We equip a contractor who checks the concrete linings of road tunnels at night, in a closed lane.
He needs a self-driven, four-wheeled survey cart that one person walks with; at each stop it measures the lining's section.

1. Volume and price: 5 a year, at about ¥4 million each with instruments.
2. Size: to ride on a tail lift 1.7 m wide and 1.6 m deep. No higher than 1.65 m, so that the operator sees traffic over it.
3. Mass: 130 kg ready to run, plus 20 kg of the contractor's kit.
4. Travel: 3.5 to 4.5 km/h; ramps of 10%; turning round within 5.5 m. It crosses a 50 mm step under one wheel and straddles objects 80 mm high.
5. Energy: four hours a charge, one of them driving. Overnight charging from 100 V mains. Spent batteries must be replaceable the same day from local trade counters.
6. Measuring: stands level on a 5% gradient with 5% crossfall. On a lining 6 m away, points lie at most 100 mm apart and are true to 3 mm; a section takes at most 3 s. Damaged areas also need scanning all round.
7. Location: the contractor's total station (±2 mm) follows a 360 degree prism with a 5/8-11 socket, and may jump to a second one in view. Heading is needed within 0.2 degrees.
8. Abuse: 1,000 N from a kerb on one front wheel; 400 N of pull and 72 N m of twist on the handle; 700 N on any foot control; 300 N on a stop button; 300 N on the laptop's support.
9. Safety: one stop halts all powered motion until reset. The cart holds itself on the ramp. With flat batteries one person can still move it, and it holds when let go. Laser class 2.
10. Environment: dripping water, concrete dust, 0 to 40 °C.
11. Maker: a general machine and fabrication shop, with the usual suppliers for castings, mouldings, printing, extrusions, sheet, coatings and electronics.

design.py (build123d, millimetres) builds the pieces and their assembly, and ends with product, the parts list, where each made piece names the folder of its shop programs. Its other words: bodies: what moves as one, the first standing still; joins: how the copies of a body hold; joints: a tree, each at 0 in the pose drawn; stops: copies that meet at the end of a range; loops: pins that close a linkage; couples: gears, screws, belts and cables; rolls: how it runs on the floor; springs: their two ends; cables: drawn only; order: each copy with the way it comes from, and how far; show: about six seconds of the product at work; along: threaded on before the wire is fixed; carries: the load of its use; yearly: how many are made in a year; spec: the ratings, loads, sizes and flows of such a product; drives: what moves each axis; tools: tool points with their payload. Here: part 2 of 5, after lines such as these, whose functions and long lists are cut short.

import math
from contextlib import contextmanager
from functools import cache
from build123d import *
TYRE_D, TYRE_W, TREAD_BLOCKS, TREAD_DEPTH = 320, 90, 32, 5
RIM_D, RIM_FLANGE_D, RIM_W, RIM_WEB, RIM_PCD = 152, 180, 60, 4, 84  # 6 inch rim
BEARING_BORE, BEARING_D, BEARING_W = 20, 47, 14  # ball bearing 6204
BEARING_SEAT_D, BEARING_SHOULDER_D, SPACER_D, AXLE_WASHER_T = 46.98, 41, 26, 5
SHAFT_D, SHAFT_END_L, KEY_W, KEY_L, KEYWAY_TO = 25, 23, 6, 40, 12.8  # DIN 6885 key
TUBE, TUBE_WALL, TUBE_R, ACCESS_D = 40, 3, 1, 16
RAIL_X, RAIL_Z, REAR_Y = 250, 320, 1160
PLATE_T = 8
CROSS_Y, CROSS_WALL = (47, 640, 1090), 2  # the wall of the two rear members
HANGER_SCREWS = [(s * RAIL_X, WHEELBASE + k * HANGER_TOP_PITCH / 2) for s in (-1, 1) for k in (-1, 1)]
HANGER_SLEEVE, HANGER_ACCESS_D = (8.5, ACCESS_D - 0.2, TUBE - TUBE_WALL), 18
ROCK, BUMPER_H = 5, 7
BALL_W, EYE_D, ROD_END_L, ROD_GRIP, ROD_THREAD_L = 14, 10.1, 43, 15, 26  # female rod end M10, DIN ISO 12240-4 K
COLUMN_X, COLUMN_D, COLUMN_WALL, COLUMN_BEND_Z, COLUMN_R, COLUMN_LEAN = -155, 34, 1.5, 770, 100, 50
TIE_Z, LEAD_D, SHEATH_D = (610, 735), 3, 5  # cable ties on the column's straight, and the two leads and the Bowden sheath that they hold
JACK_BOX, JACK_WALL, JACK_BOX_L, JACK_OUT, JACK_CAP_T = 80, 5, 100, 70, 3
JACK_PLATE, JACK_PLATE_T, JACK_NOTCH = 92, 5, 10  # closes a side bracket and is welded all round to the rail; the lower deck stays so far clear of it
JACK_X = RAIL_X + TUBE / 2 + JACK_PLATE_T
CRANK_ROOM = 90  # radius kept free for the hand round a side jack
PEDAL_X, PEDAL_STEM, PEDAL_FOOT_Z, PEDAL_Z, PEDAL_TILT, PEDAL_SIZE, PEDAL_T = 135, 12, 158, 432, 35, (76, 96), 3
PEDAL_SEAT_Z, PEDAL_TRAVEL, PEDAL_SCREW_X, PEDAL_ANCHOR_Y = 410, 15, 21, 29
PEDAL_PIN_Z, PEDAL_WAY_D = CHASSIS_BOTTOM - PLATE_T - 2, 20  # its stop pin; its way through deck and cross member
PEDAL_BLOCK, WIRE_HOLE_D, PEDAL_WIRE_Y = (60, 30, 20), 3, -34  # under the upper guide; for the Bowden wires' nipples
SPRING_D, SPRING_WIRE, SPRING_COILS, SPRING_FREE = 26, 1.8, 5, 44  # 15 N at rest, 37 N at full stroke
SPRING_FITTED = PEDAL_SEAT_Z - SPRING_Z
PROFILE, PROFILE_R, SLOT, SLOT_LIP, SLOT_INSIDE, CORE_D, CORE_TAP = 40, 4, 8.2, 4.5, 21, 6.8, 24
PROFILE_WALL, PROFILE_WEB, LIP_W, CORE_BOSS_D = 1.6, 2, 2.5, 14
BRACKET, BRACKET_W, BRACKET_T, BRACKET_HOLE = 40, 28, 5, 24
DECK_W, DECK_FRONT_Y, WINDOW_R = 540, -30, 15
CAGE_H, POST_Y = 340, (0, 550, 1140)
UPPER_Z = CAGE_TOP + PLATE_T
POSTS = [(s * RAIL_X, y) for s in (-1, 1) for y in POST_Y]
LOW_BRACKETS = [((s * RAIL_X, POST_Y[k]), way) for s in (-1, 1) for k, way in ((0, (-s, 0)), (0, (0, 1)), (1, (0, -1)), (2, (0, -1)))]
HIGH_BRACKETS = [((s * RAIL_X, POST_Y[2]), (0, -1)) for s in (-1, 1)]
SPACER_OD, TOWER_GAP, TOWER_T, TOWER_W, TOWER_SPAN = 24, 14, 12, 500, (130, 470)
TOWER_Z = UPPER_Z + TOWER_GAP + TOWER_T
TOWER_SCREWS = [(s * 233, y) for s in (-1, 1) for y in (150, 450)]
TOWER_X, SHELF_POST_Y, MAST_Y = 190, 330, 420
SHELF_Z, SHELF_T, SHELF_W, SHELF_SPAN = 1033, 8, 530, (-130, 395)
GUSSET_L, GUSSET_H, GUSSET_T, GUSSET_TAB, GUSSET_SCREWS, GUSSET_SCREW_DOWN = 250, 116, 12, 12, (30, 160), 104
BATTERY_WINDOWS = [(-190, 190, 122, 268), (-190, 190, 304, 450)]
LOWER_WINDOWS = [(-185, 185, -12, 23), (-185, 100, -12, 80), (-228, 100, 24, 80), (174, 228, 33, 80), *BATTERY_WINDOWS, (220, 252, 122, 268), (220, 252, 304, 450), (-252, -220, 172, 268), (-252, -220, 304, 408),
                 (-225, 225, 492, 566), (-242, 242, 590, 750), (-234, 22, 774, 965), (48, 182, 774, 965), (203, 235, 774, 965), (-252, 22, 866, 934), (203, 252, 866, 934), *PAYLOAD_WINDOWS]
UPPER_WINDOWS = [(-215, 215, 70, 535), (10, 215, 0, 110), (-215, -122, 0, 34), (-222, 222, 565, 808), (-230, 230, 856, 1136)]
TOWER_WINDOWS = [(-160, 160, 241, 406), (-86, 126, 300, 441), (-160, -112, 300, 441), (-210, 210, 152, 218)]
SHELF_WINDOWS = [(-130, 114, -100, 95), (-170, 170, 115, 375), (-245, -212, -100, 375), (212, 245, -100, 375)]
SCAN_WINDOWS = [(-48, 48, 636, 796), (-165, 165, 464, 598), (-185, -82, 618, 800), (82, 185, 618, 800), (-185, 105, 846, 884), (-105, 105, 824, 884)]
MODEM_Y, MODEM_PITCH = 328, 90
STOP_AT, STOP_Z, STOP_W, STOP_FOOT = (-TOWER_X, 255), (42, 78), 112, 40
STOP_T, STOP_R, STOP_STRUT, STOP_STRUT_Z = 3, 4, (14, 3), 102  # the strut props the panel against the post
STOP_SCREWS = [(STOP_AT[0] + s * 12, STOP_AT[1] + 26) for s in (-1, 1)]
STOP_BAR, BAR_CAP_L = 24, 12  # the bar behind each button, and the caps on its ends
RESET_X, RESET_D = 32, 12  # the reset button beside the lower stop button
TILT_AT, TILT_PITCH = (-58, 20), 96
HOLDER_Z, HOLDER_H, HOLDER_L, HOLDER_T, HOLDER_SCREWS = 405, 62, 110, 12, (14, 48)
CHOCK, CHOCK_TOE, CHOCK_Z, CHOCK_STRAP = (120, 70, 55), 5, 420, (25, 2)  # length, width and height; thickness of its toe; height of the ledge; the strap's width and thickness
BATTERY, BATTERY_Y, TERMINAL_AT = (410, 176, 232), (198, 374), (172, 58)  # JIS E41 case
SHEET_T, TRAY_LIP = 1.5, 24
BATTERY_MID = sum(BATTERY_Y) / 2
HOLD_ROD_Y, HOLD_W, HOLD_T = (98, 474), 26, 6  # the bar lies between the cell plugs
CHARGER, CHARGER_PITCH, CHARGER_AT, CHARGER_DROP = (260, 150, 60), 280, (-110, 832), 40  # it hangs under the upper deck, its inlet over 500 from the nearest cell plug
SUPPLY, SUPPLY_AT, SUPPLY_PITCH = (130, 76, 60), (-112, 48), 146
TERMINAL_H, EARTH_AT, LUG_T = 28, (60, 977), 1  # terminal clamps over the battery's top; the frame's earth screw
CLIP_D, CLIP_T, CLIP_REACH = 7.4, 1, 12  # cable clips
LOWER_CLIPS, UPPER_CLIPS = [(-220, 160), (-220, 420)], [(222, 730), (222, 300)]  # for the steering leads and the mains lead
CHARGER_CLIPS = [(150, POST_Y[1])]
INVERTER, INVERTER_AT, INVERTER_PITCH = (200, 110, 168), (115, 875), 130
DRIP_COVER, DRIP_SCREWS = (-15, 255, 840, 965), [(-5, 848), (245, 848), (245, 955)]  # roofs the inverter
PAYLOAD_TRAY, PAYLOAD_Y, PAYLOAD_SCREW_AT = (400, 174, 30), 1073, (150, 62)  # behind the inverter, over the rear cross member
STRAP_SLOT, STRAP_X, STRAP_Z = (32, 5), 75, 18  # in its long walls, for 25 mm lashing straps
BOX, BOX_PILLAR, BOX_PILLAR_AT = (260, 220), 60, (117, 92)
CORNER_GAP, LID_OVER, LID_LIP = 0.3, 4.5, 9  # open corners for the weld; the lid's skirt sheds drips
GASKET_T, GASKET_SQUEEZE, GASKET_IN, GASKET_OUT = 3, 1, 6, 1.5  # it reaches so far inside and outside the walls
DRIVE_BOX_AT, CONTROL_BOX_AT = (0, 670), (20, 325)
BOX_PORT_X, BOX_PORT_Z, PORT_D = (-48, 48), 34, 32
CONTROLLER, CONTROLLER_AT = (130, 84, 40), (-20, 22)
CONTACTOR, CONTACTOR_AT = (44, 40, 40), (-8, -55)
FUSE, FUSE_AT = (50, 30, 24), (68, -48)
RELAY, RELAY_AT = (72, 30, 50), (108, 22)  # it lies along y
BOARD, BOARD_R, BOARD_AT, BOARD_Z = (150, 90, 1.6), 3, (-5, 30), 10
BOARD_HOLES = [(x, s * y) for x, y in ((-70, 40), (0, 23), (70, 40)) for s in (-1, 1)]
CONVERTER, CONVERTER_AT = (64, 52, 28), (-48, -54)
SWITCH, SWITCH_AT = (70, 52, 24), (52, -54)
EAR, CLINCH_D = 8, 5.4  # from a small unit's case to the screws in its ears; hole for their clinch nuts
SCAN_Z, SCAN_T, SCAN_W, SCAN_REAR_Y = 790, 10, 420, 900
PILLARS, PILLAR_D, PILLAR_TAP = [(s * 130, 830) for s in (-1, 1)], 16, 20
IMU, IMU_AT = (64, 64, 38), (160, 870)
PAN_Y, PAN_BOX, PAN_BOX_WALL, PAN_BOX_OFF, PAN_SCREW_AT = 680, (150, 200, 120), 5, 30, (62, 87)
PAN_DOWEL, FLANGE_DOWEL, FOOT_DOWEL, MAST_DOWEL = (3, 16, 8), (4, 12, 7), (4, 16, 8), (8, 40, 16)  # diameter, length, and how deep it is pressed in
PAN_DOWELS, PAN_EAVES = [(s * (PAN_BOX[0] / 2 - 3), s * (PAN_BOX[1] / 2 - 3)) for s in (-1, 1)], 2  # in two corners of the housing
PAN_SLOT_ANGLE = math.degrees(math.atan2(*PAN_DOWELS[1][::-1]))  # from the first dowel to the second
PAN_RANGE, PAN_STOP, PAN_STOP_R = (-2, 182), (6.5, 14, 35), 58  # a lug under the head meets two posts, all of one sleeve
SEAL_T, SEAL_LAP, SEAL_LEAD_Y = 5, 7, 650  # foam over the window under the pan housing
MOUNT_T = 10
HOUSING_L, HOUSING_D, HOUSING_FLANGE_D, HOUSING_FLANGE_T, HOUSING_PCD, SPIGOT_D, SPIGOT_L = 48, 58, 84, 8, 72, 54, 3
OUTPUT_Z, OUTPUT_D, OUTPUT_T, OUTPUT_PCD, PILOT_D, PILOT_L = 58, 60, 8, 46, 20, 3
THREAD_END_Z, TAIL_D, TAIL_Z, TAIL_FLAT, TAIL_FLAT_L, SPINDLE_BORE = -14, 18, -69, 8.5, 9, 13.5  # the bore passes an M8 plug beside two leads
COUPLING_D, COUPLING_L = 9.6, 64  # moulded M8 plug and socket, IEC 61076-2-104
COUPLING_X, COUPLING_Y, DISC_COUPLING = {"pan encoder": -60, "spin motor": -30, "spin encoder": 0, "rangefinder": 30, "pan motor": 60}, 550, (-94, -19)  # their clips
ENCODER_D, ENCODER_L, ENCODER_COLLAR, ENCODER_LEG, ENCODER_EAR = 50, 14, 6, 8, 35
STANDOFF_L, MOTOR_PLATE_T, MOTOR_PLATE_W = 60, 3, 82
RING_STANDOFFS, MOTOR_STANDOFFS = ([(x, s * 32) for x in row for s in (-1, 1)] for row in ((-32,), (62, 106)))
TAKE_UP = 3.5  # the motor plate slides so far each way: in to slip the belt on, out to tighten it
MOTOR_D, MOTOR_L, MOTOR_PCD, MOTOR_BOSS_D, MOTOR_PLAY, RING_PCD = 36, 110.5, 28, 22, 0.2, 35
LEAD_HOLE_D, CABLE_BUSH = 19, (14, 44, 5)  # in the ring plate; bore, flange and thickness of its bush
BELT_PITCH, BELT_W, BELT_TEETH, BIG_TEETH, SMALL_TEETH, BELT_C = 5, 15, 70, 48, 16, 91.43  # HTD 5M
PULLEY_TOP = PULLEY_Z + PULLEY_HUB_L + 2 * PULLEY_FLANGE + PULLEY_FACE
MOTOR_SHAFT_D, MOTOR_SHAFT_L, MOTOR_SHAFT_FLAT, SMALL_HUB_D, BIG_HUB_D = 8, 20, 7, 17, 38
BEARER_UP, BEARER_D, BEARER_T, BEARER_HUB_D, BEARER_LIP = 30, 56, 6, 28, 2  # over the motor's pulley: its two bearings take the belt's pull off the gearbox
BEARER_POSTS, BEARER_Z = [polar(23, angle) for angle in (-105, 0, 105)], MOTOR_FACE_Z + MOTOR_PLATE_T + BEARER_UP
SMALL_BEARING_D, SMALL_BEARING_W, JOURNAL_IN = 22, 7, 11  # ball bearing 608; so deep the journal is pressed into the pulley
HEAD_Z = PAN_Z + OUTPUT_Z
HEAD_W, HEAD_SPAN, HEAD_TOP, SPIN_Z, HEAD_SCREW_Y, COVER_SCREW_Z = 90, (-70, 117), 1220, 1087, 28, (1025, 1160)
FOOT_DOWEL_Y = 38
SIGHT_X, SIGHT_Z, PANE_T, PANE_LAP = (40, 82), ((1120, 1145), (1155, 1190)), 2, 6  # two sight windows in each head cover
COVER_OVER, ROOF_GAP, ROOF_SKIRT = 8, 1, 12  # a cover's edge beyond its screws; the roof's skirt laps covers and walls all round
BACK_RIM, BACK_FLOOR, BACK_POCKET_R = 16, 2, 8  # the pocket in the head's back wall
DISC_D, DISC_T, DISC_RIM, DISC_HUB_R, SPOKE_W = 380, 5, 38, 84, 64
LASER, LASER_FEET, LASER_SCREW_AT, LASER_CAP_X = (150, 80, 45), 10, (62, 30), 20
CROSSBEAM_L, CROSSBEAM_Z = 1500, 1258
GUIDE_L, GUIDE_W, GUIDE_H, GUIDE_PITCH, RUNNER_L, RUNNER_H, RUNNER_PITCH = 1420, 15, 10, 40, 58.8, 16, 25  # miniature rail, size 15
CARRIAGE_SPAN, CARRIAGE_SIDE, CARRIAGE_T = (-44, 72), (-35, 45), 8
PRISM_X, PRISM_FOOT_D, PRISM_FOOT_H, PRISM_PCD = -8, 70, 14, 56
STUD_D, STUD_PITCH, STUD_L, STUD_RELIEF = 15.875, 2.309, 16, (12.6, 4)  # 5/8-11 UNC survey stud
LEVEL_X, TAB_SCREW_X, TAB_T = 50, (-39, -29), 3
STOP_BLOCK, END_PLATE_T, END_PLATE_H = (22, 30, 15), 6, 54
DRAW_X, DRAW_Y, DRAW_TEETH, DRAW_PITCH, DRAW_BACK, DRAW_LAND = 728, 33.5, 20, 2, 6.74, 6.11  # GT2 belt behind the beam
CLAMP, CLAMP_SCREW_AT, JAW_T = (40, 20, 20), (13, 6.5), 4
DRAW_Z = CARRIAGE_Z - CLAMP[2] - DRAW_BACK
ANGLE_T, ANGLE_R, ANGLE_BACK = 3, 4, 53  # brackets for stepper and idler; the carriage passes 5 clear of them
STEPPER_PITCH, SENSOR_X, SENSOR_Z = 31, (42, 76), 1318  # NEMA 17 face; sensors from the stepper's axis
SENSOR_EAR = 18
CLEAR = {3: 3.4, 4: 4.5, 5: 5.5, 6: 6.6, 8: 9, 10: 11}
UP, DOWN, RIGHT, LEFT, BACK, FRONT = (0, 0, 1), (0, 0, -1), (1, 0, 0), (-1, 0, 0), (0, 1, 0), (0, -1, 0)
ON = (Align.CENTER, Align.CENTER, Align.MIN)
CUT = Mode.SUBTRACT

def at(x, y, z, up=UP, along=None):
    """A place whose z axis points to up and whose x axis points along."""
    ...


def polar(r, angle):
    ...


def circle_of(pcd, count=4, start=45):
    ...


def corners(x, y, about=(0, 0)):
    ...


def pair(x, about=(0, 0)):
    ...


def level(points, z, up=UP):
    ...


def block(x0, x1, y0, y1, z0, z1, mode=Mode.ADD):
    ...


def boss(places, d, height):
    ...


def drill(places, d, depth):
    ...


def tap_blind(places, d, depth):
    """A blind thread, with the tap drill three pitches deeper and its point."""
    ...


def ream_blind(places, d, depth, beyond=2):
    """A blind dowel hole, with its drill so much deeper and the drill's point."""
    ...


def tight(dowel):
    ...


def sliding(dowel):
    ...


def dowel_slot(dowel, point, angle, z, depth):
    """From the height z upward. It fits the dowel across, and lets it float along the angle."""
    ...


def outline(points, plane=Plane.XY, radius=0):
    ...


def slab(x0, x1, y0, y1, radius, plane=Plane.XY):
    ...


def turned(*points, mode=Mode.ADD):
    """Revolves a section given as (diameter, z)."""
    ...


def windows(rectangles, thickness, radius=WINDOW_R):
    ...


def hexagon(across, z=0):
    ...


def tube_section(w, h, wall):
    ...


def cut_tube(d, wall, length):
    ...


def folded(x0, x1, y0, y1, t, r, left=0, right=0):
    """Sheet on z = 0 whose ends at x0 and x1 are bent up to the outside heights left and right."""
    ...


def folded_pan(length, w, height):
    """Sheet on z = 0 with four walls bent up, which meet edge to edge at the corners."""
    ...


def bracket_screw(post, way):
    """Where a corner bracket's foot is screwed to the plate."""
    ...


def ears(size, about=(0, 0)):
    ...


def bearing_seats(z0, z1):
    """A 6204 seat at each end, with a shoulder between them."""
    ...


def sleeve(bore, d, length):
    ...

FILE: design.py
def make_pedal_block():
    h = PEDAL_BLOCK[2]
    with BuildPart() as spacer:  # spreads the guides
        Box(*PEDAL_BLOCK, align=ON)
        drill([at(0, 0, h)], PEDAL_WAY_D, h)
        drill(level(pair(PEDAL_SCREW_X), h), CLEAR[5], h)
    return spacer.part


def make_pedal_spring():
    with BuildPart() as spring:
        Cylinder(SPRING_D / 2, SPRING_FITTED, align=ON)
        Cylinder(SPRING_D / 2 - SPRING_WIRE, SPRING_FITTED, align=ON, mode=CUT)
    return spring.part


# ======================================================================== cage and tower
@cache
def profile_section():
    face, wall, cell = PROFILE / 2, PROFILE_WALL, (PROFILE - SLOT_INSIDE) / 2
    with BuildSketch() as section:
        Rectangle(PROFILE, PROFILE)
        Rectangle(PROFILE - 2 * wall, PROFILE - 2 * wall, mode=CUT)
        Circle(CORE_BOSS_D / 2)
        for turn in (-45, 45):
            Rectangle(PROFILE, PROFILE_WEB, rotation=turn)
        with PolarLocations(face - SLOT_LIP / 2, 4):
            Rectangle(SLOT_LIP, SLOT + 2 * LIP_W)
            Rectangle(SLOT_LIP + 1, SLOT, mode=CUT)
        with Locations(*corners(face - cell / 2, face - cell / 2)):
            Rectangle(cell, cell)
            RectangleRounded(cell - 2 * wall, cell - 2 * wall, 1.5, mode=CUT)
        Circle(CORE_D / 2, mode=CUT)
        RectangleRounded(PROFILE, PROFILE, PROFILE_R, mode=Mode.INTERSECT)
    return section.sketch


def profile_bar(length, tapped=(True, True)):
    with BuildPart() as bar:
        extrude(profile_section(), length)
        drill([end for end, wanted in zip((at(0, 0, 0, DOWN), at(0, 0, length)), tapped) if wanted], 8, CORE_TAP)
    return bar.part


def make_cage_post():
    return profile_bar(CAGE_H)


def make_shelf_post():
    return profile_bar(SHELF_Z - TOWER_Z)


def make_mast():
    length = CROSSBEAM_Z - TOWER_Z
    with BuildPart() as mast:
        add(profile_bar(length, (True, False)))
        drill([at(0, 0, length)], tight(MAST_DOWEL), MAST_DOWEL[2] + 2)
    return mast.part


def make_crossbeam():
    with BuildPart() as beam:  # z runs to the right, y upward
        add(profile_bar(CROSSBEAM_L))
        drill([at(0, -PROFILE / 2, CROSSBEAM_L / 2 + x, FRONT) for x, _ in pair(TOWER_X)], sliding(MAST_DOWEL), PROFILE)  # across the core, for the masts' dowels
    return beam.part


INVERTER_SCREWS = corners(80, INVERTER_PITCH / 2, INVERTER_AT)
COUPLING_CLIPS = [(x, COUPLING_Y) for x in COUPLING_X.values()]


def make_lower_deck():
    with BuildPart() as deck:
        extrude(slab(-DECK_W / 2, DECK_W / 2, DECK_FRONT_Y, REAR_Y, 3), PLATE_T)
        windows(LOWER_WINDOWS, PLATE_T)
        with BuildSketch():  # clear of the jack plates and their beads
            with Locations(*pair(DECK_W / 2, (0, CROSS_Y[1]))):
                RectangleRounded(2 * JACK_NOTCH, JACK_PLATE + 2 * JACK_NOTCH, 5)
        extrude(amount=PLATE_T, mode=CUT)
        drill(level(POSTS, PLATE_T), CLEAR[8], PLATE_T)
        drill(level([bracket_screw(*b) for b in LOW_BRACKETS], PLATE_T), 6, PLATE_T)
        drill(level([(0, y) for y in HOLD_ROD_Y], PLATE_T), 8, PLATE_T)
        drill(level(HANGER_SCREWS, PLATE_T), HANGER_ACCESS_D, PLATE_T)
        drill(level(corners(*PAYLOAD_SCREW_AT, (0, PAYLOAD_Y)), PLATE_T), 5, PLATE_T)
        drill(level(corners(*BOX_PILLAR_AT, DRIVE_BOX_AT) + INVERTER_SCREWS + [EARTH_AT] + [(x - CLIP_REACH, y) for x, y in LOWER_CLIPS], PLATE_T), 5, PLATE_T)
        drill([at(PEDAL_X, CROSS_Y[0], PLATE_T)], PEDAL_WAY_D, PLATE_T)
        drill(level(pair(PEDAL_SCREW_X, (PEDAL_X, CROSS_Y[0])), PLATE_T), CLEAR[5], PLATE_T)
    return deck.part


def make_upper_deck():
    with BuildPart() as deck:
        extrude(slab(-DECK_W / 2, DECK_W / 2, DECK_FRONT_Y, REAR_Y, 3), PLATE_T)
        windows(UPPER_WINDOWS, PLATE_T)
        drill(level(pair(JACK_X + JACK_OUT, (0, CROSS_Y[1])), PLATE_T), 2 * CRANK_ROOM, PLATE_T)
        drill(level(POSTS + TOWER_SCREWS + PILLARS, PLATE_T), CLEAR[8], PLATE_T)
        drill(level([bracket_screw(*b) for b in HIGH_BRACKETS], PLATE_T), 6, PLATE_T)
        drill(level(pair(TILT_PITCH / 2, TILT_AT) + pair(SUPPLY_PITCH / 2, SUPPLY_AT) + pair(CHARGER_PITCH / 2, CHARGER_AT), PLATE_T), 5, PLATE_T)
        drill(level([(x + CLIP_REACH, y) for x, y in UPPER_CLIPS + CHARGER_CLIPS + COUPLING_CLIPS], PLATE_T), 5, PLATE_T)
        drill(level(DRIP_SCREWS, PLATE_T), 4, PLATE_T)
    return deck.part


def make_drip_cover():
    with BuildPart() as cover:
        extrude(slab(*DRIP_COVER, 4), SHEET_T)
        drill(level(DRIP_SCREWS, SHEET_T), CLEAR[4], SHEET_T)
    return cover.part


TOWER_POSTS = pair(TOWER_X, (0, SHELF_POST_Y)) + pair(TOWER_X, (0, MAST_Y))


def make_tower_plate():
    with BuildPart() as plate:
        extrude(slab(-TOWER_W / 2, TOWER_W / 2, *TOWER_SPAN, 6), TOWER_T)
        windows(TOWER_WINDOWS, TOWER_T)
        drill(level(TOWER_POSTS + TOWER_SCREWS, TOWER_T), CLEAR[8], TOWER_T)
        drill(level(corners(*BOX_PILLAR_AT, CONTROL_BOX_AT) + STOP_SCREWS, TOWER_T), 5, TOWER_T)
    return plate.part


def make_spacer():
    return sleeve(CLEAR[8], SPACER_OD, TOWER_GAP)


GUSSET_ROOT_Y = SHELF_POST_Y - PROFILE / 2
SHELF_SCREWS = [(s * TOWER_X, GUSSET_ROOT_Y - y) for s in (-1, 1) for y in GUSSET_SCREWS]


def make_shelf():
    with BuildPart() as shelf:
        extrude(slab(-SHELF_W / 2, SHELF_W / 2, *SHELF_SPAN, 6), SHELF_T)
        windows(SHELF_WINDOWS, SHELF_T)
        drill(level(TOWER_POSTS[:2], SHELF_T), CLEAR[8], SHELF_T)
        drill(level(SHELF_SCREWS, SHELF_T), CLEAR[6], SHELF_T)
        tap_blind([at(SHELF_W / 2, MODEM_Y + s * MODEM_PITCH / 2, SHELF_T / 2, RIGHT) for s in (-1, 1)], 4, 12)
    return shelf.part


def make_shelf_gusset():
    with BuildPart() as gusset:  # from the corner between post and shelf: x forward, y downward
        extrude(outline([(0, 0), (GUSSET_L, 0), (GUSSET_L, 8), (GUSSET_TAB, GUSSET_H - 24), (GUSSET_TAB, GUSSET_H), (0, GUSSET_H)]), GUSSET_T)
        tap_blind([at(x, 0, GUSSET_T / 2, FRONT) for x in GUSSET_SCREWS], 6, 14)
        drill([at(GUSSET_TAB, GUSSET_SCREW_DOWN, GUSSET_T / 2, RIGHT)], CLEAR[6], GUSSET_TAB)
    return gusset.part


def make_pole_holder():
    root, jaw, floor = 64, 10, 28
    with BuildPart() as holder:  # for a 32 mm survey pole; from its lower inner corner, 15 inside the post's middle
        extrude(outline([(0, 0), (HOLDER_L, 0), (HOLDER_L, HOLDER_H), (HOLDER_L - jaw, HOLDER_H), (HOLDER_L - jaw, floor), (root, floor), (root, HOLDER_H), (0, HOLDER_H)], radius=3), HOLDER_T)
        drill(level([(15, y) for y in HOLDER_SCREWS], HOLDER_T), CLEAR[6], HOLDER_T)
        drill([at(HOLDER_L, HOLDER_H - 14, HOLDER_T / 2, RIGHT)], 6, jaw)
    return holder.part


def make_stop_panel():
    top, bar = STOP_STRUT_Z + 10, STOP_BAR
    with BuildPart() as panel:  # x runs rearward from the panel's face
        folded(0, STOP_FOOT, -STOP_W / 2, STOP_W / 2, STOP_T, STOP_R, left=top)
        for s in (-1, 1):  # a spine with a bar behind each button
            block(-1, STOP_FOOT, s * 22, s * STOP_W, -1, STOP_Z[0] - bar / 2, CUT)
            block(-1, STOP_FOOT, s * 22, s * STOP_W, STOP_Z[0] + bar / 2, STOP_Z[1] - bar / 2, CUT)
            block(-1, STOP_FOOT, s * 22, s * STOP_W, STOP_Z[1] + bar / 2, top + 1, CUT)
        drill([at(0, 0, z, LEFT) for z in STOP_Z], 16.2, STOP_T)
        drill([at(0, -RESET_X, STOP_Z[0], LEFT)], RESET_D + 0.2, STOP_T)
        drill([at(0, 0, STOP_STRUT_Z, LEFT)], CLEAR[6], STOP_T)
        drill(level([(y - STOP_AT[1], STOP_AT[0] - x) for x, y in STOP_SCREWS], STOP_T), CLEAR[5], STOP_T)
    return panel.part


STOP_STRUT_L = SHELF_POST_Y - PROFILE / 2 - STOP_AT[1] - STOP_T


def make_stop_strut():
    return cut_tube(*STOP_STRUT, STOP_STRUT_L)


# ======================================================================== battery hold and boxes
def make_battery_tray():
    half, reach = BATTERY[0] / 2 + 2 * SHEET_T + 0.5, HOLD_ROD_Y[1] - BATTERY_MID
    with BuildPart() as tray:
        folded(-half, half, -reach - 12, reach + 12, SHEET_T, SHEET_T, TRAY_LIP, TRAY_LIP)
        windows([(x0, x1, y0 - BATTERY_MID, y1 - BATTERY_MID) for x0, x1, y0, y1 in BATTERY_WINDOWS], SHEET_T)
        drill(level([(0, -reach), (0, reach)], SHEET_T), CLEAR[8], SHEET_T)
    return tray.part


def make_hold_down():
    reach = HOLD_ROD_Y[1] - BATTERY_MID
    with BuildPart() as bar:
        extrude(slab(-HOLD_W / 2, HOLD_W / 2, -reach - 14, reach + 14, 6), HOLD_T)
        drill(level([(0, -reach), (0, reach)], HOLD_T), CLEAR[8], HOLD_T)
    return bar.part


def make_payload_tray():
    with BuildPart() as tray:
        folded_pan(*PAYLOAD_TRAY)
        drill(level(corners(*PAYLOAD_SCREW_AT), SHEET_T), CLEAR[5], SHEET_T)
        drill(level(corners(PAYLOAD_TRAY[0] / 2 - 15, 55), SHEET_T), 8, SHEET_T)  # drains
        with BuildSketch(Plane.XZ):
            with Locations(*pair(STRAP_X, (0, STRAP_Z))):
                SlotOverall(*STRAP_SLOT)
        extrude(amount=PAYLOAD_TRAY[1], both=True, mode=CUT)
    return tray.part


BOX_H = BOX_PILLAR + SHEET_T
BOARD_POSTS = [(BOARD_AT[0] + x, BOARD_AT[1] + y) for x, y in BOARD_HOLES]


def box_tray():
    """The floor and the walls of a sealed box, with its cable ports in the walls across x. The corners are welded tight; their beads are left out."""
    w, length = BOX
    folded_pan(length, w, BOX_H - GASKET_T + GASKET_SQUEEZE)
    drill(level(corners(*BOX_PILLAR_AT[::-1]), SHEET_T), CLEAR[5], SHEET_T)
    drill([at(s * length / 2, y, BOX_PORT_Z, (s, 0, 0)) for s in (-1, 1) for y in BOX_PORT_X], PORT_D, SHEET_T)


def in_tray(points):
    return level([(y, -x) for x, y in points], SHEET_T)


def make_drive_tray():
    with BuildPart() as tray:
        box_tray()
        drill(in_tray(ears(CONTROLLER, CONTROLLER_AT) + ears(CONTACTOR, CONTACTOR_AT) + ears(FUSE, FUSE_AT) + [p[::-1] for p in ears(RELAY, RELAY_AT[::-1])]), CLINCH_D, SHEET_T)
    return tray.part


def make_control_tray():
    with BuildPart() as tray:
        box_tray()
        drill(in_tray(ears(CONVERTER, CONVERTER_AT) + ears(SWITCH, SWITCH_AT)), CLINCH_D, SHEET_T)
        drill(in_tray(BOARD_POSTS), 4.2, SHEET_T)  # clinch standoffs
    return tray.part


def make_box_lid():
    w, length = BOX
    with BuildPart() as lid:  # lies on its top; a box sheds its 20 W through its 0.17 m2 of wall, 12 K over the air
        folded_pan(w + 2 * LID_OVER, length + 2 * LID_OVER, LID_LIP)
        drill(level(corners(*BOX_PILLAR_AT), SHEET_T), CLEAR[5], SHEET_T)
    return lid.part


def make_lid_gasket():
    w, length = BOX
    with BuildPart() as gasket:  # closed-cell foam
        with BuildSketch():
            RectangleRounded(w + 2 * GASKET_OUT, length + 2 * GASKET_OUT, 1)
            RectangleRounded(w - 2 * GASKET_IN, length - 2 * GASKET_IN, 2, mode=CUT)
        extrude(amount=GASKET_T)
    return gasket.part


def make_axis_board():
    w, h, t = BOARD
    with BuildPart() as board:
        extrude(slab(-w / 2, w / 2, -h / 2, h / 2, BOARD_R), t)
        drill(level(BOARD_HOLES, t), 3.2, t)
    return board.part


# ======================================================================== scanner
SCAN_BRACKETS = [((s * TOWER_X, MAST_Y), (0, 1)) for s in (-1, 1)]
PAN_SCREWS = corners(*PAN_SCREW_AT, (0, PAN_Y + PAN_BOX_OFF))
PAN_DOWEL_PLACES = [(x, PAN_Y + PAN_BOX_OFF + y) for x, y in PAN_DOWELS]
PAN_DOWEL_DEPTH = PAN_DOWEL[1] - PAN_DOWEL[2] + 1  # in the housing
# The lug hangs under the head's left end. The posts are given on the pan plate, whose x runs rearward.
PAN_LUG, STOP_ANGLE = (-PAN_STOP_R, 0), 2 * math.degrees(math.asin(PAN_STOP[1] / 2 / PAN_STOP_R))
PAN_POSTS = [polar(PAN_STOP_R, 90 + end + s * STOP_ANGLE) for s, end in zip((-1, 1), PAN_RANGE)]


def make_scanner_plate():
    with BuildPart() as plate:
        extrude(slab(-SCAN_W / 2, SCAN_W / 2, MAST_Y + PROFILE / 2, SCAN_REAR_Y, 6), SCAN_T)
        windows(SCAN_WINDOWS, SCAN_T)
        drill(level(PILLARS, SCAN_T), CLEAR[8], SCAN_T)
        drill(level(PAN_SCREWS + [bracket_screw(*b) for b in SCAN_BRACKETS], SCAN_T), 6, SCAN_T)
        drill(level(ears(IMU, IMU_AT), SCAN_T), 4, SCAN_T)
        drill(level(PAN_DOWEL_PLACES, SCAN_T), tight(PAN_DOWEL), SCAN_T)
    return plate.part


def make_pan_seal():
    x0, x1, y0, y1 = SCAN_WINDOWS[0]
    with BuildPart() as seal:  # closed-cell foam that closes the pan housing below; its holes grip the motor and the leads
        extrude(slab(x0 - SEAL_LAP, x1 + SEAL_LAP, y0 - SEAL_LAP, y1 + SEAL_LAP, 6), SEAL_T)
        for y, d in ((PAN_Y + BELT_C, MOTOR_D - 2), (PAN_Y, 8), (SEAL_LEAD_Y, 4)):
            drill([at(0, y, SEAL_T)], d, SEAL_T)
    return seal.part


def make_scanner_pillar():
    length = SCAN_Z - UPPER_Z
    with BuildPart() as pillar:
        turned((0, 0), (PILLAR_D - 1, 0), (PILLAR_D, 0.5), (PILLAR_D, length - 0.5), (PILLAR_D - 1, length), (0, length))
        tap_blind([at(0, 0, 0, DOWN), at(0, 0, length)], 8, PILLAR_TAP)
    return pillar.part


def make_pan_housing():
    with BuildPart() as housing:  # at each end one dowel centres it in a hole, and the other clocks it in a slot
        extrude(tube_section(*PAN_BOX[:2], PAN_BOX_WALL), PAN_BOX[2])
        ream_blind(level(PAN_DOWELS, 0, DOWN) + level(PAN_DOWELS, PAN_BOX[2]), sliding(PAN_DOWEL), PAN_DOWEL_DEPTH)
        for z in (0, PAN_BOX[2] - PAN_DOWEL_DEPTH):
            dowel_slot(PAN_DOWEL, PAN_DOWELS[1], PAN_SLOT_ANGLE, z, PAN_DOWEL_DEPTH)
    return housing.part


def cartridge_mount():
    """The bore and the threads that a cartridge, its encoder and its motor plate need; the motor lies toward +x."""
    drill([at(0, 0, MOUNT_T)], SPIGOT_D, MOUNT_T)
    drill(level(circle_of(HOUSING_PCD) + RING_STANDOFFS + MOTOR_STANDOFFS, MOUNT_T), 5, MOUNT_T)
    drill(level([(0, s * ENCODER_EAR) for s in (-1, 1)], MOUNT_T), 3, MOUNT_T)


def make_pan_plate():
    w, length = (side + 2 * PAN_EAVES for side in PAN_BOX[:2])
    with BuildPart() as plate:
        extrude(slab(PAN_BOX_OFF - length / 2, PAN_BOX_OFF + length / 2, -w / 2, w / 2, 2), MOUNT_T)
        cartridge_mount()
        drill(level(corners(*PAN_SCREW_AT[::-1], (PAN_BOX_OFF, 0)), MOUNT_T), CLEAR[6], MOUNT_T)
        drill(level([(PAN_BOX_OFF + y, -x) for x, y in PAN_DOWELS], MOUNT_T), tight(PAN_DOWEL), MOUNT_T)
        drill(level(PAN_POSTS, MOUNT_T), 6, MOUNT_T)
    return plate.part


def make_pan_stop():
    return sleeve(*PAN_STOP)


def head_wall(low):
    """The outline that the head's two walls share, about the spin axis with x upward."""
    with BuildSketch() as shape:
        with Locations((low - SPIN_Z, 0)):
            Rectangle(HEAD_TOP - low, HEAD_W, align=(Align.MIN, Align.CENTER))
        fillet(shape.vertices().group_by(Axis.X)[-1], 4)
    extrude(shape.sketch, MOUNT_T)
    tap_blind([at(z - SPIN_Z, s * HEAD_W / 2, MOUNT_T / 2, (0, s, 0)) for s in (-1, 1) for z in COVER_SCREW_Z], 4, 10)
    tap_blind([at(HEAD_TOP - SPIN_Z, s * HEAD_SCREW_Y, MOUNT_T / 2, RIGHT) for s in (-1, 1)], 5, 10)


def make_head_upright():
    with BuildPart() as upright:  # its foot is milled square to the bore
        head_wall(HEAD_Z + MOUNT_T)
        cartridge_mount()
        tap_blind([at(HEAD_Z + MOUNT_T - SPIN_Z, s * HEAD_SCREW_Y, MOUNT_T / 2, LEFT) for s in (-1, 1)], 5, 14)
        ream_blind([at(HEAD_Z + MOUNT_T - SPIN_Z, s * FOOT_DOWEL_Y, MOUNT_T / 2, LEFT) for s in (-1, 1)], sliding(FOOT_DOWEL), FOOT_DOWEL[1] - FOOT_DOWEL[2] + 2, 0)
    return upright.part


BACK_POCKET = (HEAD_Z + BACK_RIM - SPIN_Z, HEAD_TOP - BACK_RIM - SPIN_Z, BACK_RIM - HEAD_W / 2, HEAD_W / 2 - BACK_RIM, BACK_POCKET_R)


def make_head_back():
    with BuildPart() as back:
        head_wall(HEAD_Z)
        extrude(slab(*BACK_POCKET, Plane.XY.offset(BACK_FLOOR)), MOUNT_T, dir=UP, mode=CUT)  # lightens it, and gives the motor's end room
        drill(level([(HEAD_Z + MOUNT_T / 2 - SPIN_Z, s * HEAD_SCREW_Y) for s in (-1, 1)], MOUNT_T), CLEAR[5], MOUNT_T)
    return back.part


def output_holes(t):
    """A pilot centres the piece on its spindle, and four screws hold it."""
    drill([at(0, 0, t)], PILOT_D, t)
    drill(level(circle_of(OUTPUT_PCD), t), CLEAR[5], t)


FOOT_DOWELS = [(HEAD_SPAN[1] - MOUNT_T / 2, s * FOOT_DOWEL_Y) for s in (-1, 1)]

def make_head_base():
    with BuildPart() as base:
        block(*HEAD_SPAN, -HEAD_W / 2, HEAD_W / 2, 0, MOUNT_T)
        output_holes(MOUNT_T)
        drill([at(0, OUTPUT_PCD / 2, MOUNT_T)], sliding(FLANGE_DOWEL), MOUNT_T)  # clocks it to the encoder
        drill(level(FOOT_DOWELS, MOUNT_T), tight(FOOT_DOWEL), MOUNT_T)
        drill([at(*PAN_LUG, MOUNT_T)], 6, MOUNT_T)
        drill(level([(HEAD_SPAN[1] - MOUNT_T / 2, s * HEAD_SCREW_Y) for s in (-1, 1)], MOUNT_T), CLEAR[5], MOUNT_T)
        tap_blind([at(HEAD_SPAN[0], s * HEAD_SCREW_Y, MOUNT_T / 2, LEFT) for s in (-1, 1)], 5, 14)
    return base.part


COVER_SCREW_X = (HEAD_SPAN[0] - MOUNT_T / 2, HEAD_SPAN[1] - MOUNT_T / 2)
HEAD_MID, COVER_PITCH = sum(COVER_SCREW_X) / 2, COVER_SCREW_X[1] - COVER_SCREW_X[0]
SIGHT_SPAN, ROOF_SCREWS = [x - HEAD_MID for x in SIGHT_X], corners(COVER_PITCH / 2, HEAD_SCREW_Y)


def make_head_cover():
    half = COVER_PITCH / 2 + COVER_OVER
    with BuildPart() as cover:  # about the head's middle, at the height of the spin axis; y upward
        extrude(slab(-half, half, HEAD_Z + 1 - SPIN_Z, HEAD_TOP - 1 - SPIN_Z, 2), SHEET_T)
        drill(level([p for z in COVER_SCREW_Z for p in pair(COVER_PITCH / 2, (0, z - SPIN_Z))], SHEET_T), CLEAR[4], SHEET_T)
        windows([(*SIGHT_SPAN, low - SPIN_Z, high - SPIN_Z) for low, high in SIGHT_Z], SHEET_T, 3)
    return cover.part


def make_head_roof():
    over = ROOF_GAP + SHEET_T
    with BuildPart() as roof:  # one sheet with welded corners; it lies on its top
        folded_pan(COVER_PITCH + 2 * (COVER_OVER + over), HEAD_W + 2 * (SHEET_T + over), ROOF_SKIRT)
        drill(level(ROOF_SCREWS, SHEET_T), CLEAR[5], SHEET_T)
    return roof.part


def make_sight_pane():
    with BuildPart() as pane:  # behind both windows of a cover
        extrude(slab(SIGHT_SPAN[0] - PANE_LAP, SIGHT_SPAN[1] + PANE_LAP, SIGHT_Z[0][0] - PANE_LAP - SPIN_Z, SIGHT_Z[1][1] + PANE_LAP - SPIN_Z, 3), PANE_T)
    return pane.part


def make_cartridge_housing():
    spigot, flange = SPIGOT_D - 0.04, HOUSING_FLANGE_D
    with BuildPart() as housing:
        turned((0, -SPIGOT_L), (spigot - 1, -SPIGOT_L), (spigot, 0.5 - SPIGOT_L), (spigot, 0), (flange - 1, 0), (flange, 0.5), (flange, HOUSING_FLANGE_T - 0.5), (flange - 1, HOUSING_FLANGE_T),
               (HOUSING_D, HOUSING_FLANGE_T), (HOUSING_D, HOUSING_L - 1), (HOUSING_D - 2, HOUSING_L), (0, HOUSING_L))
        bearing_seats(-SPIGOT_L, HOUSING_L)
        drill(level(circle_of(HOUSING_PCD), HOUSING_FLANGE_T), CLEAR[5], HOUSING_FLANGE_T)
    return housing.part


def make_cartridge_spacer():
    return sleeve(BEARING_BORE + 0.2, SPACER_D, HOUSING_L + SPIGOT_L - 2 * BEARING_W)


def make_scanner_spindle():
    seat, under, top, pilot = BEARING_BORE, OUTPUT_Z - OUTPUT_T, OUTPUT_Z + PILOT_L, PILOT_D - 0.04
    with BuildPart() as spindle:  # hollow for the cables, with an M20 x 1 thread behind the bearings
        turned((SPINDLE_BORE, TAIL_Z + 0.5), (SPINDLE_BORE + 1, TAIL_Z), (TAIL_D - 1, TAIL_Z), (TAIL_D, TAIL_Z + 0.5), (TAIL_D, THREAD_END_Z), (seat, THREAD_END_Z + 1), (seat, HOUSING_L),
               (SPACER_D, HOUSING_L), (SPACER_D, under), (OUTPUT_D - 1, under), (OUTPUT_D, under + 0.5), (OUTPUT_D, OUTPUT_Z - 0.5), (OUTPUT_D - 1, OUTPUT_Z),
               (pilot, OUTPUT_Z), (pilot, top - 0.5), (pilot - 1, top), (SPINDLE_BORE + 1, top), (SPINDLE_BORE, top - 0.5))
        drill(level(circle_of(OUTPUT_PCD), OUTPUT_Z), 5, OUTPUT_T)
        drill([at(OUTPUT_PCD / 2, 0, OUTPUT_Z)], tight(FLANGE_DOWEL), OUTPUT_T)
        block(-TAIL_D, -TAIL_FLAT, -TAIL_D, TAIL_D, TAIL_Z, TAIL_Z + TAIL_FLAT_L, CUT)  # for the pulley's first set screw
    return spindle.part


def make_motor_plate():
    half, end = MOTOR_PLATE_W / 2, TAKE_UP + 11
    with BuildPart() as plate:  # it slides on its four standoffs to tighten the belt
        extrude(slab(MOTOR_STANDOFFS[0][0] - end, MOTOR_STANDOFFS[-1][0] + end, -half, half, 6), MOTOR_PLATE_T)
        drill([at(BELT_C, 0, MOTOR_PLATE_T)], MOTOR_BOSS_D + MOTOR_PLAY, MOTOR_PLATE_T)
        drill(level([(BELT_C + x, y) for x, y in circle_of(MOTOR_PCD)], MOTOR_PLATE_T), CLEAR[3], MOTOR_PLATE_T)
        drill(level([(BELT_C + x, y) for x, y in BEARER_POSTS], MOTOR_PLATE_T), CLEAR[5], MOTOR_PLATE_T)
        with BuildSketch():
            with Locations(*MOTOR_STANDOFFS):
                SlotCenterToCenter(2 * TAKE_UP, CLEAR[5])
        extrude(amount=MOTOR_PLATE_T, mode=CUT)
    return plate.part


def make_pulley_bearer():
    seat, deep, d, hub = SMALL_BEARING_D - 0.01, 2 * SMALL_BEARING_W, BEARER_D, BEARER_HUB_D
    top, lip = deep + BEARER_LIP, SMALL_BEARING_D - 2 * BEARER_LIP
    with BuildPart() as bearer:  # its screws are tightened before the belt is, so that it centres itself on the journal
        turned((seat + 1, 0), (d - 1, 0), (d, 0.5), (d, BEARER_T - 0.5), (d - 1, BEARER_T), (hub, BEARER_T), (hub, top - 1), (hub - 2, top), (lip, top), (lip, deep), (seat, deep), (seat, 0.5))
        drill(level(BEARER_POSTS, BEARER_T), 5, BEARER_T)
    return bearer.part


def make_pulley_journal():
    pressed, seat, collar = MOTOR_SHAFT_D + 0.03, MOTOR_SHAFT_D - 0.01, BEARER_Z - PULLEY_TOP
    top = collar + 2 * SMALL_BEARING_W + 1
    with BuildPart() as journal:  # fills the pulley's bore beyond the motor's shaft
        turned((0, -JOURNAL_IN), (pressed - 1, -JOURNAL_IN), (pressed, 0.5 - JOURNAL_IN), (pressed, 0), (11, 0), (11, collar), (seat, collar), (seat, top - 0.5), (seat - 1, top), (0, top))
    return journal.part


def make_ring_plate():
    (root, _), half, nose = RING_STANDOFFS[0], MOTOR_PLATE_W / 2, CABLE_BUSH[1] / 2 + 2
    with BuildPart() as plate:  # holds the cable bush or the slip ring, and comes off to pass the belt
        extrude(outline([(root - 9, -half), (root + 9, -half), (nose, -16), (nose, 16), (root + 9, half), (root - 9, half)], radius=6), MOTOR_PLATE_T)
        drill([at(0, 0, MOTOR_PLATE_T)], LEAD_HOLE_D, MOTOR_PLATE_T)
        drill(level(RING_STANDOFFS, MOTOR_PLATE_T), CLEAR[5], MOTOR_PLATE_T)
        drill(level(circle_of(RING_PCD, 3, 60), MOTOR_PLATE_T), 3, MOTOR_PLATE_T)
    return plate.part


def make_cable_bush():
    (bore, flange, t), nose = CABLE_BUSH, LEAD_HOLE_D - 0.2
    with BuildPart() as bush:  # keeps the twisting leads off the pan's ring plate
        turned((bore + 1, -MOTOR_PLATE_T), (nose - 1, -MOTOR_PLATE_T), (nose, 0.5 - MOTOR_PLATE_T), (nose, 0), (flange, 0), (flange, t - 0.5), (flange - 1, t),
               (bore + 5, t), (bore, t - 2.5), (bore, 0.5 - MOTOR_PLATE_T))
        drill(level(circle_of(RING_PCD, 3, 60), t), CLEAR[3], t)
    return bush.part


def make_scan_disc():
    with BuildSketch() as openings:
        Circle(DISC_D / 2 - DISC_RIM)
        Circle(DISC_HUB_R, mode=CUT)
        Rectangle(DISC_D, SPOKE_W, mode=CUT)
        Rectangle(SPOKE_W, DISC_D, mode=CUT)
        fillet(openings.vertices(), 12)
    with BuildPart() as disc:
        Cylinder(DISC_D / 2, DISC_T, align=ON)
        extrude(openings.sketch, DISC_T, mode=CUT)
        output_holes(DISC_T)
        dowel_slot(FLANGE_DOWEL, (OUTPUT_PCD / 2, 0), 0, 0, DISC_T)  # clocks it to the encoder
        drill(level(corners(*LASER_SCREW_AT), DISC_T), 4, DISC_T)
        drill([at(DISC_COUPLING[0], DISC_COUPLING[1] + CLIP_REACH, DISC_T)], 5, DISC_T)
    return disc.part


# ======================================================================== prism slide
def make_beam_end_plate():
    with BuildPart() as plate:
        extrude(slab(-PROFILE / 2, PROFILE / 2, -PROFILE / 2, END_PLATE_H - PROFILE / 2, PROFILE_R), END_PLATE_T)
        drill([at(0, 0, END_PLATE_T)], CLEAR[8], END_PLATE_T)
    return plate.part


def make_stop_block():
    length, w, h = STOP_BLOCK
    with BuildPart() as stop:
        Box(length, w, h, align=ON)
        with Locations((0, 0, h)):
            CounterBoreHole(CLEAR[6] / 2, 5.5, h - 5)
    return stop.part


CLAMP_SCREWS = corners(*CLAMP_SCREW_AT)
PRISM_SCREWS = [(PRISM_X + x, y) for x, y in circle_of(PRISM_PCD, 3, 0)]


def make_carriage_plate():
    with BuildPart() as plate:
        extrude(slab(*CARRIAGE_SPAN, *CARRIAGE_SIDE, 3), CARRIAGE_T)
        with Locations(*level(corners(RUNNER_PITCH / 2, RUNNER_PITCH / 2) + corners(*CLAMP_SCREW_AT, (0, DRAW_Y)), CARRIAGE_T)):
            CounterBoreHole(CLEAR[3] / 2, 3, 3.5)
        drill(level(PRISM_SCREWS, CARRIAGE_T), 4, CARRIAGE_T)
        drill([at(LEVEL_X, 0, CARRIAGE_T)], 6, CARRIAGE_T)
        tap_blind([at(x, CARRIAGE_SIDE[0], CARRIAGE_T / 2, FRONT) for x in TAB_SCREW_X], 3, 8)
    return plate.part


def clamp_piece(t, hole):
    with BuildPart() as piece:
        Box(*CLAMP[:2], t, align=ON)
        drill(level(CLAMP_SCREWS, t), hole, t)
    return piece.part


def make_belt_block():
    return clamp_piece(CLAMP[2], CLEAR[3])


def make_belt_jaw():
    return clamp_piece(JAW_T, 3)


def make_carriage_tab():
    with BuildPart() as tab:  # a finger tab, for pushing the carriage with the power off
        extrude(outline([(-78, 10), (-78, 0), (-52, -10), (-34, -26), (-18, -26), (-18, 5), (-50, 5)], radius=2.5), TAB_T)
        drill(level([(x, 0) for x in TAB_SCREW_X], TAB_T), CLEAR[3], TAB_T)
    return tab.part


def make_prism_foot():
    top, (neck, relief) = PRISM_FOOT_H + STUD_L, STUD_RELIEF
    with BuildPart() as foot:
        turned((0, 0), (PRISM_FOOT_D - 1, 0), (PRISM_FOOT_D, 0.5), (PRISM_FOOT_D, PRISM_FOOT_H - 1), (PRISM_FOOT_D - 2, PRISM_FOOT_H), (neck, PRISM_FOOT_H), (neck, PRISM_FOOT_H + relief),
               (STUD_D, PRISM_FOOT_H + relief), (STUD_D, top - 1.6), (STUD_D - 3.2, top), (0, top))
        drill(level(circle_of(PRISM_PCD, 3, 0), PRISM_FOOT_H), CLEAR[4], PRISM_FOOT_H)
    return foot.part


ANGLE_Z = CROSSBEAM_Z - ANGLE_T
STEPPER_ANGLE_SCREWS, IDLER_ANGLE_SCREWS = (10, 90), (-32, -4)  # along the beam, from the pulley


def slide_angle(span, height, screws):
    """An angle under the beam; x runs rearward from the beam's middle, y to the left from the pulley."""
    folded(-PROFILE / 2 + 2, ANGLE_BACK, -span[1], -span[0], ANGLE_T, ANGLE_R, right=height)
    drill(level([(0, -x) for x in screws], ANGLE_T), CLEAR[6], ANGLE_T)


def make_stepper_angle():
    z = DRAW_Z - ANGLE_Z
    with BuildPart() as angle:  # it carries the datum switch, and stays where it is set
        slide_angle((-22, 102), z + 22, STEPPER_ANGLE_SCREWS)
        for x in SENSOR_X:
            block(ANGLE_BACK - ANGLE_T, ANGLE_BACK, -x - SENSOR_EAR / 2, SENSOR_EAR / 2 - x, z, SENSOR_Z - ANGLE_Z)
            boss([at(ANGLE_BACK, -x, SENSOR_Z - ANGLE_Z, LEFT)], SENSOR_EAR, ANGLE_T)
        drill([at(ANGLE_BACK, 0, z, RIGHT)], 22.4, ANGLE_T)
        drill([at(ANGLE_BACK, y, h, RIGHT) for y, h in corners(STEPPER_PITCH / 2, STEPPER_PITCH / 2, (0, z))], CLEAR[3], ANGLE_T)
        drill([at(ANGLE_BACK, -x, SENSOR_Z - ANGLE_Z, RIGHT) for x in SENSOR_X], 8, ANGLE_T)
    return angle.part


def make_idler_angle():
    z = DRAW_Z - ANGLE_Z
    with BuildPart() as angle:  # sliding it along the slot tightens the belt
        slide_angle((-44, 14), z + 12, IDLER_ANGLE_SCREWS)
        drill([at(ANGLE_BACK, 0, z, RIGHT)], CLEAR[5], ANGLE_T)
    return angle.part


# ======================================================================== bought: fasteners and bearings
CAP_HEAD = {3: (5.5, 3, 2.5), 4: (7, 4, 3), 5: (8.5, 5, 4), 6: (10, 6, 5), 8: (13, 8, 6)}  # diameter, height, key
BUTTON_HEAD = {5: (9.5, 2.75, 3), 6: (10.5, 3.3, 4), 8: (14, 4.4, 5)}
ACROSS = {5: 8, 6: 10, 8: 13, 10: 16, 12: 18, 16: 24, 20: 30}
NUT_H, THIN_NUT_H, LOCKNUT_H = {5: 4.7, 8: 6.8, 10: 8.4, 12: 10.8}, {6: 3.2, 8: 4, 10: 5, 16: 8, 20: 10}, {5: 6.2, 8: 9.2, 10: 11.4, 12: 14.4}
WASHER = {5: (5.3, 10, 1), 10: (10.5, 20, 2)}


def shank(d, length):
    return [(0, -length), (d - 1, -length), (d, 0.5 - length), (d, 0)]


def make_cap_screw(d, length):
    head, high, key = CAP_HEAD[d]
    with BuildPart() as screw:
        turned(*shank(d, length), (head, 0), (head, 0.9 * high), (head - 0.2 * high, high), (0, high))
        extrude(hexagon(key, high), -0.55 * high, mode=CUT)
    return screw.part


def make_button_screw(d, length):
    head, high, key = BUTTON_HEAD[d]
    with BuildPart() as screw:
        with BuildSketch(Plane.XZ):
            with BuildLine():
                Polyline((0.6 * key, high), (0, high), *[(x / 2, z) for x, z in shank(d, length)], (head / 2, 0), (head / 2, 0.15 * high))
                RadiusArc((head / 2, 0.15 * high), (0.6 * key, high), -0.6 * head)
            make_face()
        revolve(axis=Axis.Z)
        extrude(hexagon(key, high + 0.2), -0.65 * high, mode=CUT)
    return screw.part


def hexagon_body(across, high):
    edge = 0.06 * across
    extrude(hexagon(across), high)
    turned((0, 0), (across - 0.2, 0), (1.2 * across, edge), (1.2 * across, high - edge), (across - 0.2, high), (0, high), mode=Mode.INTERSECT)


def make_hex_bolt(d, length):
    with BuildPart() as bolt:
        hexagon_body(ACROSS[d], {8: 5.3, 10: 6.4}[d])
        turned(*shank(d, length), (0, 0))
    return bolt.part


def make_nut(d, high, locking=False):
    with BuildPart() as nut:
        hexagon_body(ACROSS[d], NUT_H[d] if locking else high)
        if locking:
            turned((0, NUT_H[d]), (0.94 * ACROSS[d], NUT_H[d]), (0.8 * ACROSS[d], high), (0, high))
        drill([at(0, 0, high)], d, high)
    return nut.part


def make_ring(bore, d, high):
    with BuildPart() as ring:
        Cylinder(d / 2, high, align=ON)
        Cylinder(bore / 2, high, align=ON, mode=CUT)
    return ring.part


def make_rod(d, length):
    with BuildPart() as rod:
        turned(*shank(d, length), (0, 0))
    return rod.part


def make_set_screw(d, length):
    with BuildPart() as screw:
        turned(*shank(d, length), (0, 0))
        extrude(hexagon(d / 2), -0.4 * length, mode=CUT)
    return screw.part


def make_dowel(d, length):
    with BuildPart() as pin:
        Cylinder(d / 2, length, align=ON)
        chamfer(pin.edges().filter_by(GeomType.CIRCLE), d / 10)
    return pin.part


def make_flanged_bush(bore, d, length, flange, thick):
    with BuildPart() as bush:  # its flange lies on z = 0; sold 0.03 to 0.06 over size for an H7 seat, drawn at size
        turned((bore, thick - length), (d - 0.8, thick - length), (d, thick - length + 0.4), (d, 0), (flange, 0), (flange, thick), (bore, thick))
    return bush.part


def make_slot_nut(d):
    with BuildPart() as nut:
        half = [(3.9, 1.2), (3.9, 0), (6.75, 0), (6.75, -4), (4.35, -6.4)]
        extrude(outline(half + [(-y, z) for y, z in half[::-1]], Plane.YZ.offset(-8)), 22, dir=RIGHT)
        with Locations((11.6, 0, -5.95)):
            Sphere(1.75)
        drill([at(0, 0, 1.2)], d, 7.6)
    return nut.part


def make_corner_bracket():
    with BuildPart() as bracket:
        extrude(outline([(0, 0), (BRACKET, 0), (BRACKET, BRACKET_T), (BRACKET_T, BRACKET), (0, BRACKET)], Plane.XZ), BRACKET_W / 2, both=True)
        block(BRACKET_T, BRACKET, 3 - BRACKET_W / 2, BRACKET_W / 2 - 3, BRACKET_T, BRACKET, CUT)
        drill([at(BRACKET_HOLE, 0, BRACKET_T), at(BRACKET_T, 0, BRACKET_HOLE, RIGHT)], CLEAR[6], BRACKET_T)
    return bracket.part


STANDOFF_STUD, STANDOFF_TAP = 9, 12


def make_standoff(length):
    with BuildPart() as standoff:
        extrude(hexagon(8), length)
        turned(*shank(5, STANDOFF_STUD), (0, 0))
        drill([at(0, 0, length)], 5, STANDOFF_TAP)
    return standoff.part


def make_clinch_nut():
    with BuildPart() as nut:
        turned((4, -0.9), (CLINCH_D, -0.9), (CLINCH_D, 0), (7.9, 0), (7.9, 2), (4, 2))
    return nut.part


def make_key():
    with BuildPart() as key:
        with BuildSketch():
            SlotOverall(KEY_L, KEY_W)
        extrude(amount=KEY_W)
    return key.part


def make_grease_nipple():
    with BuildPart() as nipple:
        extrude(hexagon(7), 3)
        turned((0, -3.5), (6, -3.5), (6, 0), (4.5, 0), (4.5, 5.5), (6.5, 7), (6.5, 8), (3.5, 10), (0, 10))
    return nipple.part


def make_bumper():
    with BuildPart() as bumper:  # hangs from z = 0 by a barbed stem
        turned((0, -BUMPER_H), (20, -BUMPER_H), (24, 0), (ACCESS_D, 0), (ACCESS_D, TUBE_WALL), (ACCESS_D + 2, TUBE_WALL), (ACCESS_D - 3, 8), (0, 8))
    return bumper.part


def make_tube_plug():
    with BuildPart() as plug:  # the tube ends at z = 0; its barbed ribs are drawn as one squeezed wall
        extrude(slab(-TUBE / 2, TUBE / 2, -TUBE / 2, TUBE / 2, 2), 3)
        extrude(tube_section(TUBE - 2 * TUBE_WALL + 0.1, TUBE - 2 * TUBE_WALL + 0.1, 2), -10)
    return plug.part


def make_grommet():
    t = SHEET_T
    with BuildPart() as grommet:  # the wall lies under z = 0; the membranes that seal on each cable are left out
        turned((PORT_D - 6, -t - 3), (PORT_D, -t - 3), (PORT_D + 3, -t), (PORT_D, -t), (PORT_D, 0), (PORT_D + 5, 0), (PORT_D + 4, 3), (PORT_D - 6, 3))
    return grommet.part


def make_cable_tie(sheath=0):
    with BuildPart() as tie:
        reach = COLUMN_D / 2 + LEAD_D + 0.4
        for out, mode in ((1.5, Mode.ADD), (0, CUT)):
            with BuildSketch():
                Circle(COLUMN_D / 2 + out)
                add(slab(-LEAD_D - 0.6 - out, LEAD_D + 0.6 + out, 0, reach + out, 1 + out))
                if sheath:
                    add(slab(-COLUMN_D / 2 - sheath - 0.4 - out, 0, -sheath / 2 - 0.4 - out, sheath / 2 + 0.4 + out, 1 + out))
            extrude(amount=8, mode=mode)
        block(COLUMN_D / 2 + 0.5, COLUMN_D / 2 + 6, -4, 4, -1, 9)
    return tie.part


CLIP_Z, COUPLING_Z = (d / 2 + CLIP_T for d in (CLIP_D, COUPLING_D))


def make_cable_clip(d):
    z = d / 2 + CLIP_T
    with BuildPart() as clip:  # the cable runs along y
        boss([at(0, -5, z, BACK)], 2 * z, 10)
        block(1, CLIP_REACH + 6, -5, 5, 0, 2 * CLIP_T)
        drill([at(0, 5, z, BACK)], d, 10)
        drill([at(CLIP_REACH, 0, 2 * CLIP_T)], CLEAR[5], 2 * CLIP_T)
    return clip.part


COUPLING_ENDS = (-14, COUPLING_L - 14)  # from the clip, which holds the socket


def make_lead_coupling():
    (a, b), d, middle = COUPLING_ENDS, COUPLING_D, sum(COUPLING_ENDS) / 2
    with BuildPart() as coupling:  # socket, screw ring and plug as one
        turned((0, a), (6, a), (d, a + 8), (d, middle - 6), (d - 2, middle - 5), (d, middle - 4), (d, middle + 4), (d - 2, middle + 5), (d, middle + 6), (d, b - 8), (6, b), (0, b))
    return coupling.part


def make_post_strap():
    with BuildPart() as strap:
        for out, mode in ((2, Mode.ADD), (0, CUT)):  # round the post and the laptop's lead
            extrude(slab(*(s * (PROFILE / 2 + out) for s in (-1, 1, -1, 1)), PROFILE_R + out), 16, mode=mode)
            extrude(slab(0, PROFILE / 2 + 4.6 + out, -2.6 - out, 2.6 + out, 1 + out), 16, mode=mode)
    return strap.part


def make_wheel_chock():
    length, w, h = CHOCK
    with BuildPart() as chock:  # lies on its base; x runs from its toe
        extrude(outline([(0, 0), (length, 0), (length, h), (0, CHOCK_TOE)], Plane.XZ), w / 2, both=True)
    return chock.part


def make_chock_strap():
    (wide, thick), side = CHOCK_STRAP, CHOCK[1] / 2
    near = PROFILE / 2 + thick
    back = near + CHOCK[2] + CHOCK_TOE
    with BuildPart() as strap:  # one loop round the post and one round both chocks, about the post's middle; x runs toward the chocks
        for out, mode in ((thick, Mode.ADD), (0, CUT)):
            extrude(slab(*(s * (PROFILE / 2 + out) for s in (-1, 1, -1, 1)), PROFILE_R + out), wide, mode=mode)
            extrude(slab(near - out, back + out, -side - out, side + out, out), wide, mode=mode)
        block(back + thick / 2, back + 12, -20, 20, -2, wide + 2)  # buckle
    return strap.part


def make_rod_end():
    with BuildPart() as end:  # the bolt runs along z, the shank along x
        Cylinder(13, 10.5)
        boss([at(11, 0, 0, RIGHT)], 10, 6)
        with Locations(at(14, 0, 0, RIGHT)):
            Cone(5.2, 7.5, 6, align=ON)
        boss([at(20, 0, 0, RIGHT)], 15, ROD_END_L - 20)
        with BuildSketch(Plane.YZ.offset(ROD_END_L)):
            RegularPolygon(8.5, 6, major_radius=False)
        extrude(amount=-6.5)
        Sphere(9.55, mode=CUT)
        drill([at(ROD_END_L, 0, 0, RIGHT)], 10, 20)
    return end.part


def make_rod_end_ball():
    with BuildPart() as ball:
        Sphere(9.5)
        Box(20, 20, BALL_W - 1.6, mode=Mode.INTERSECT)
        Cylinder(6.8, BALL_W)
        Cylinder(5, BALL_W, mode=CUT)
    return ball.part


# ======================================================================== bought: running gear
def make_tyre():
    r, half, bead = TYRE_D / 2, TYRE_W / 2, RIM_W / 2
    with BuildPart() as tyre:
        with BuildSketch(Plane.XZ):
            with BuildLine():
                Polyline((RIM_FLANGE_D / 2, bead), (RIM_D / 2, bead), (RIM_D / 2, -bead), (RIM_FLANGE_D / 2, -bead))
                for s in (-1, 1):
                    ThreePointArc((RIM_FLANGE_D / 2, s * bead), (r - 34, s * half), (r - 8, s * (half - 7)))
                ThreePointArc((r - 8, 7 - half), (r, 0), (r - 8, half - 7))
            make_face()
            with Locations((r, -13), (r, 13)):
                Rectangle(2 * (TREAD_DEPTH + 1), 6, mode=CUT)
        revolve(axis=Axis.Z)
        grooves = [Rot(0, 0, (k + shift) * 360 / TREAD_BLOCKS) * Pos(r - sunk + 8, 0, z) * Rot(slant, lean, 0)
                   for k in range(TREAD_BLOCKS) for shift, z, sunk, slant, lean in ((0, -30, 11, 14, 18), (0.5, 0, TREAD_DEPTH, -20, 0), (0, 30, 11, 14, -18))]
        with Locations(*grooves):
            Box(16, 9, 31, mode=CUT)
    return tyre.part
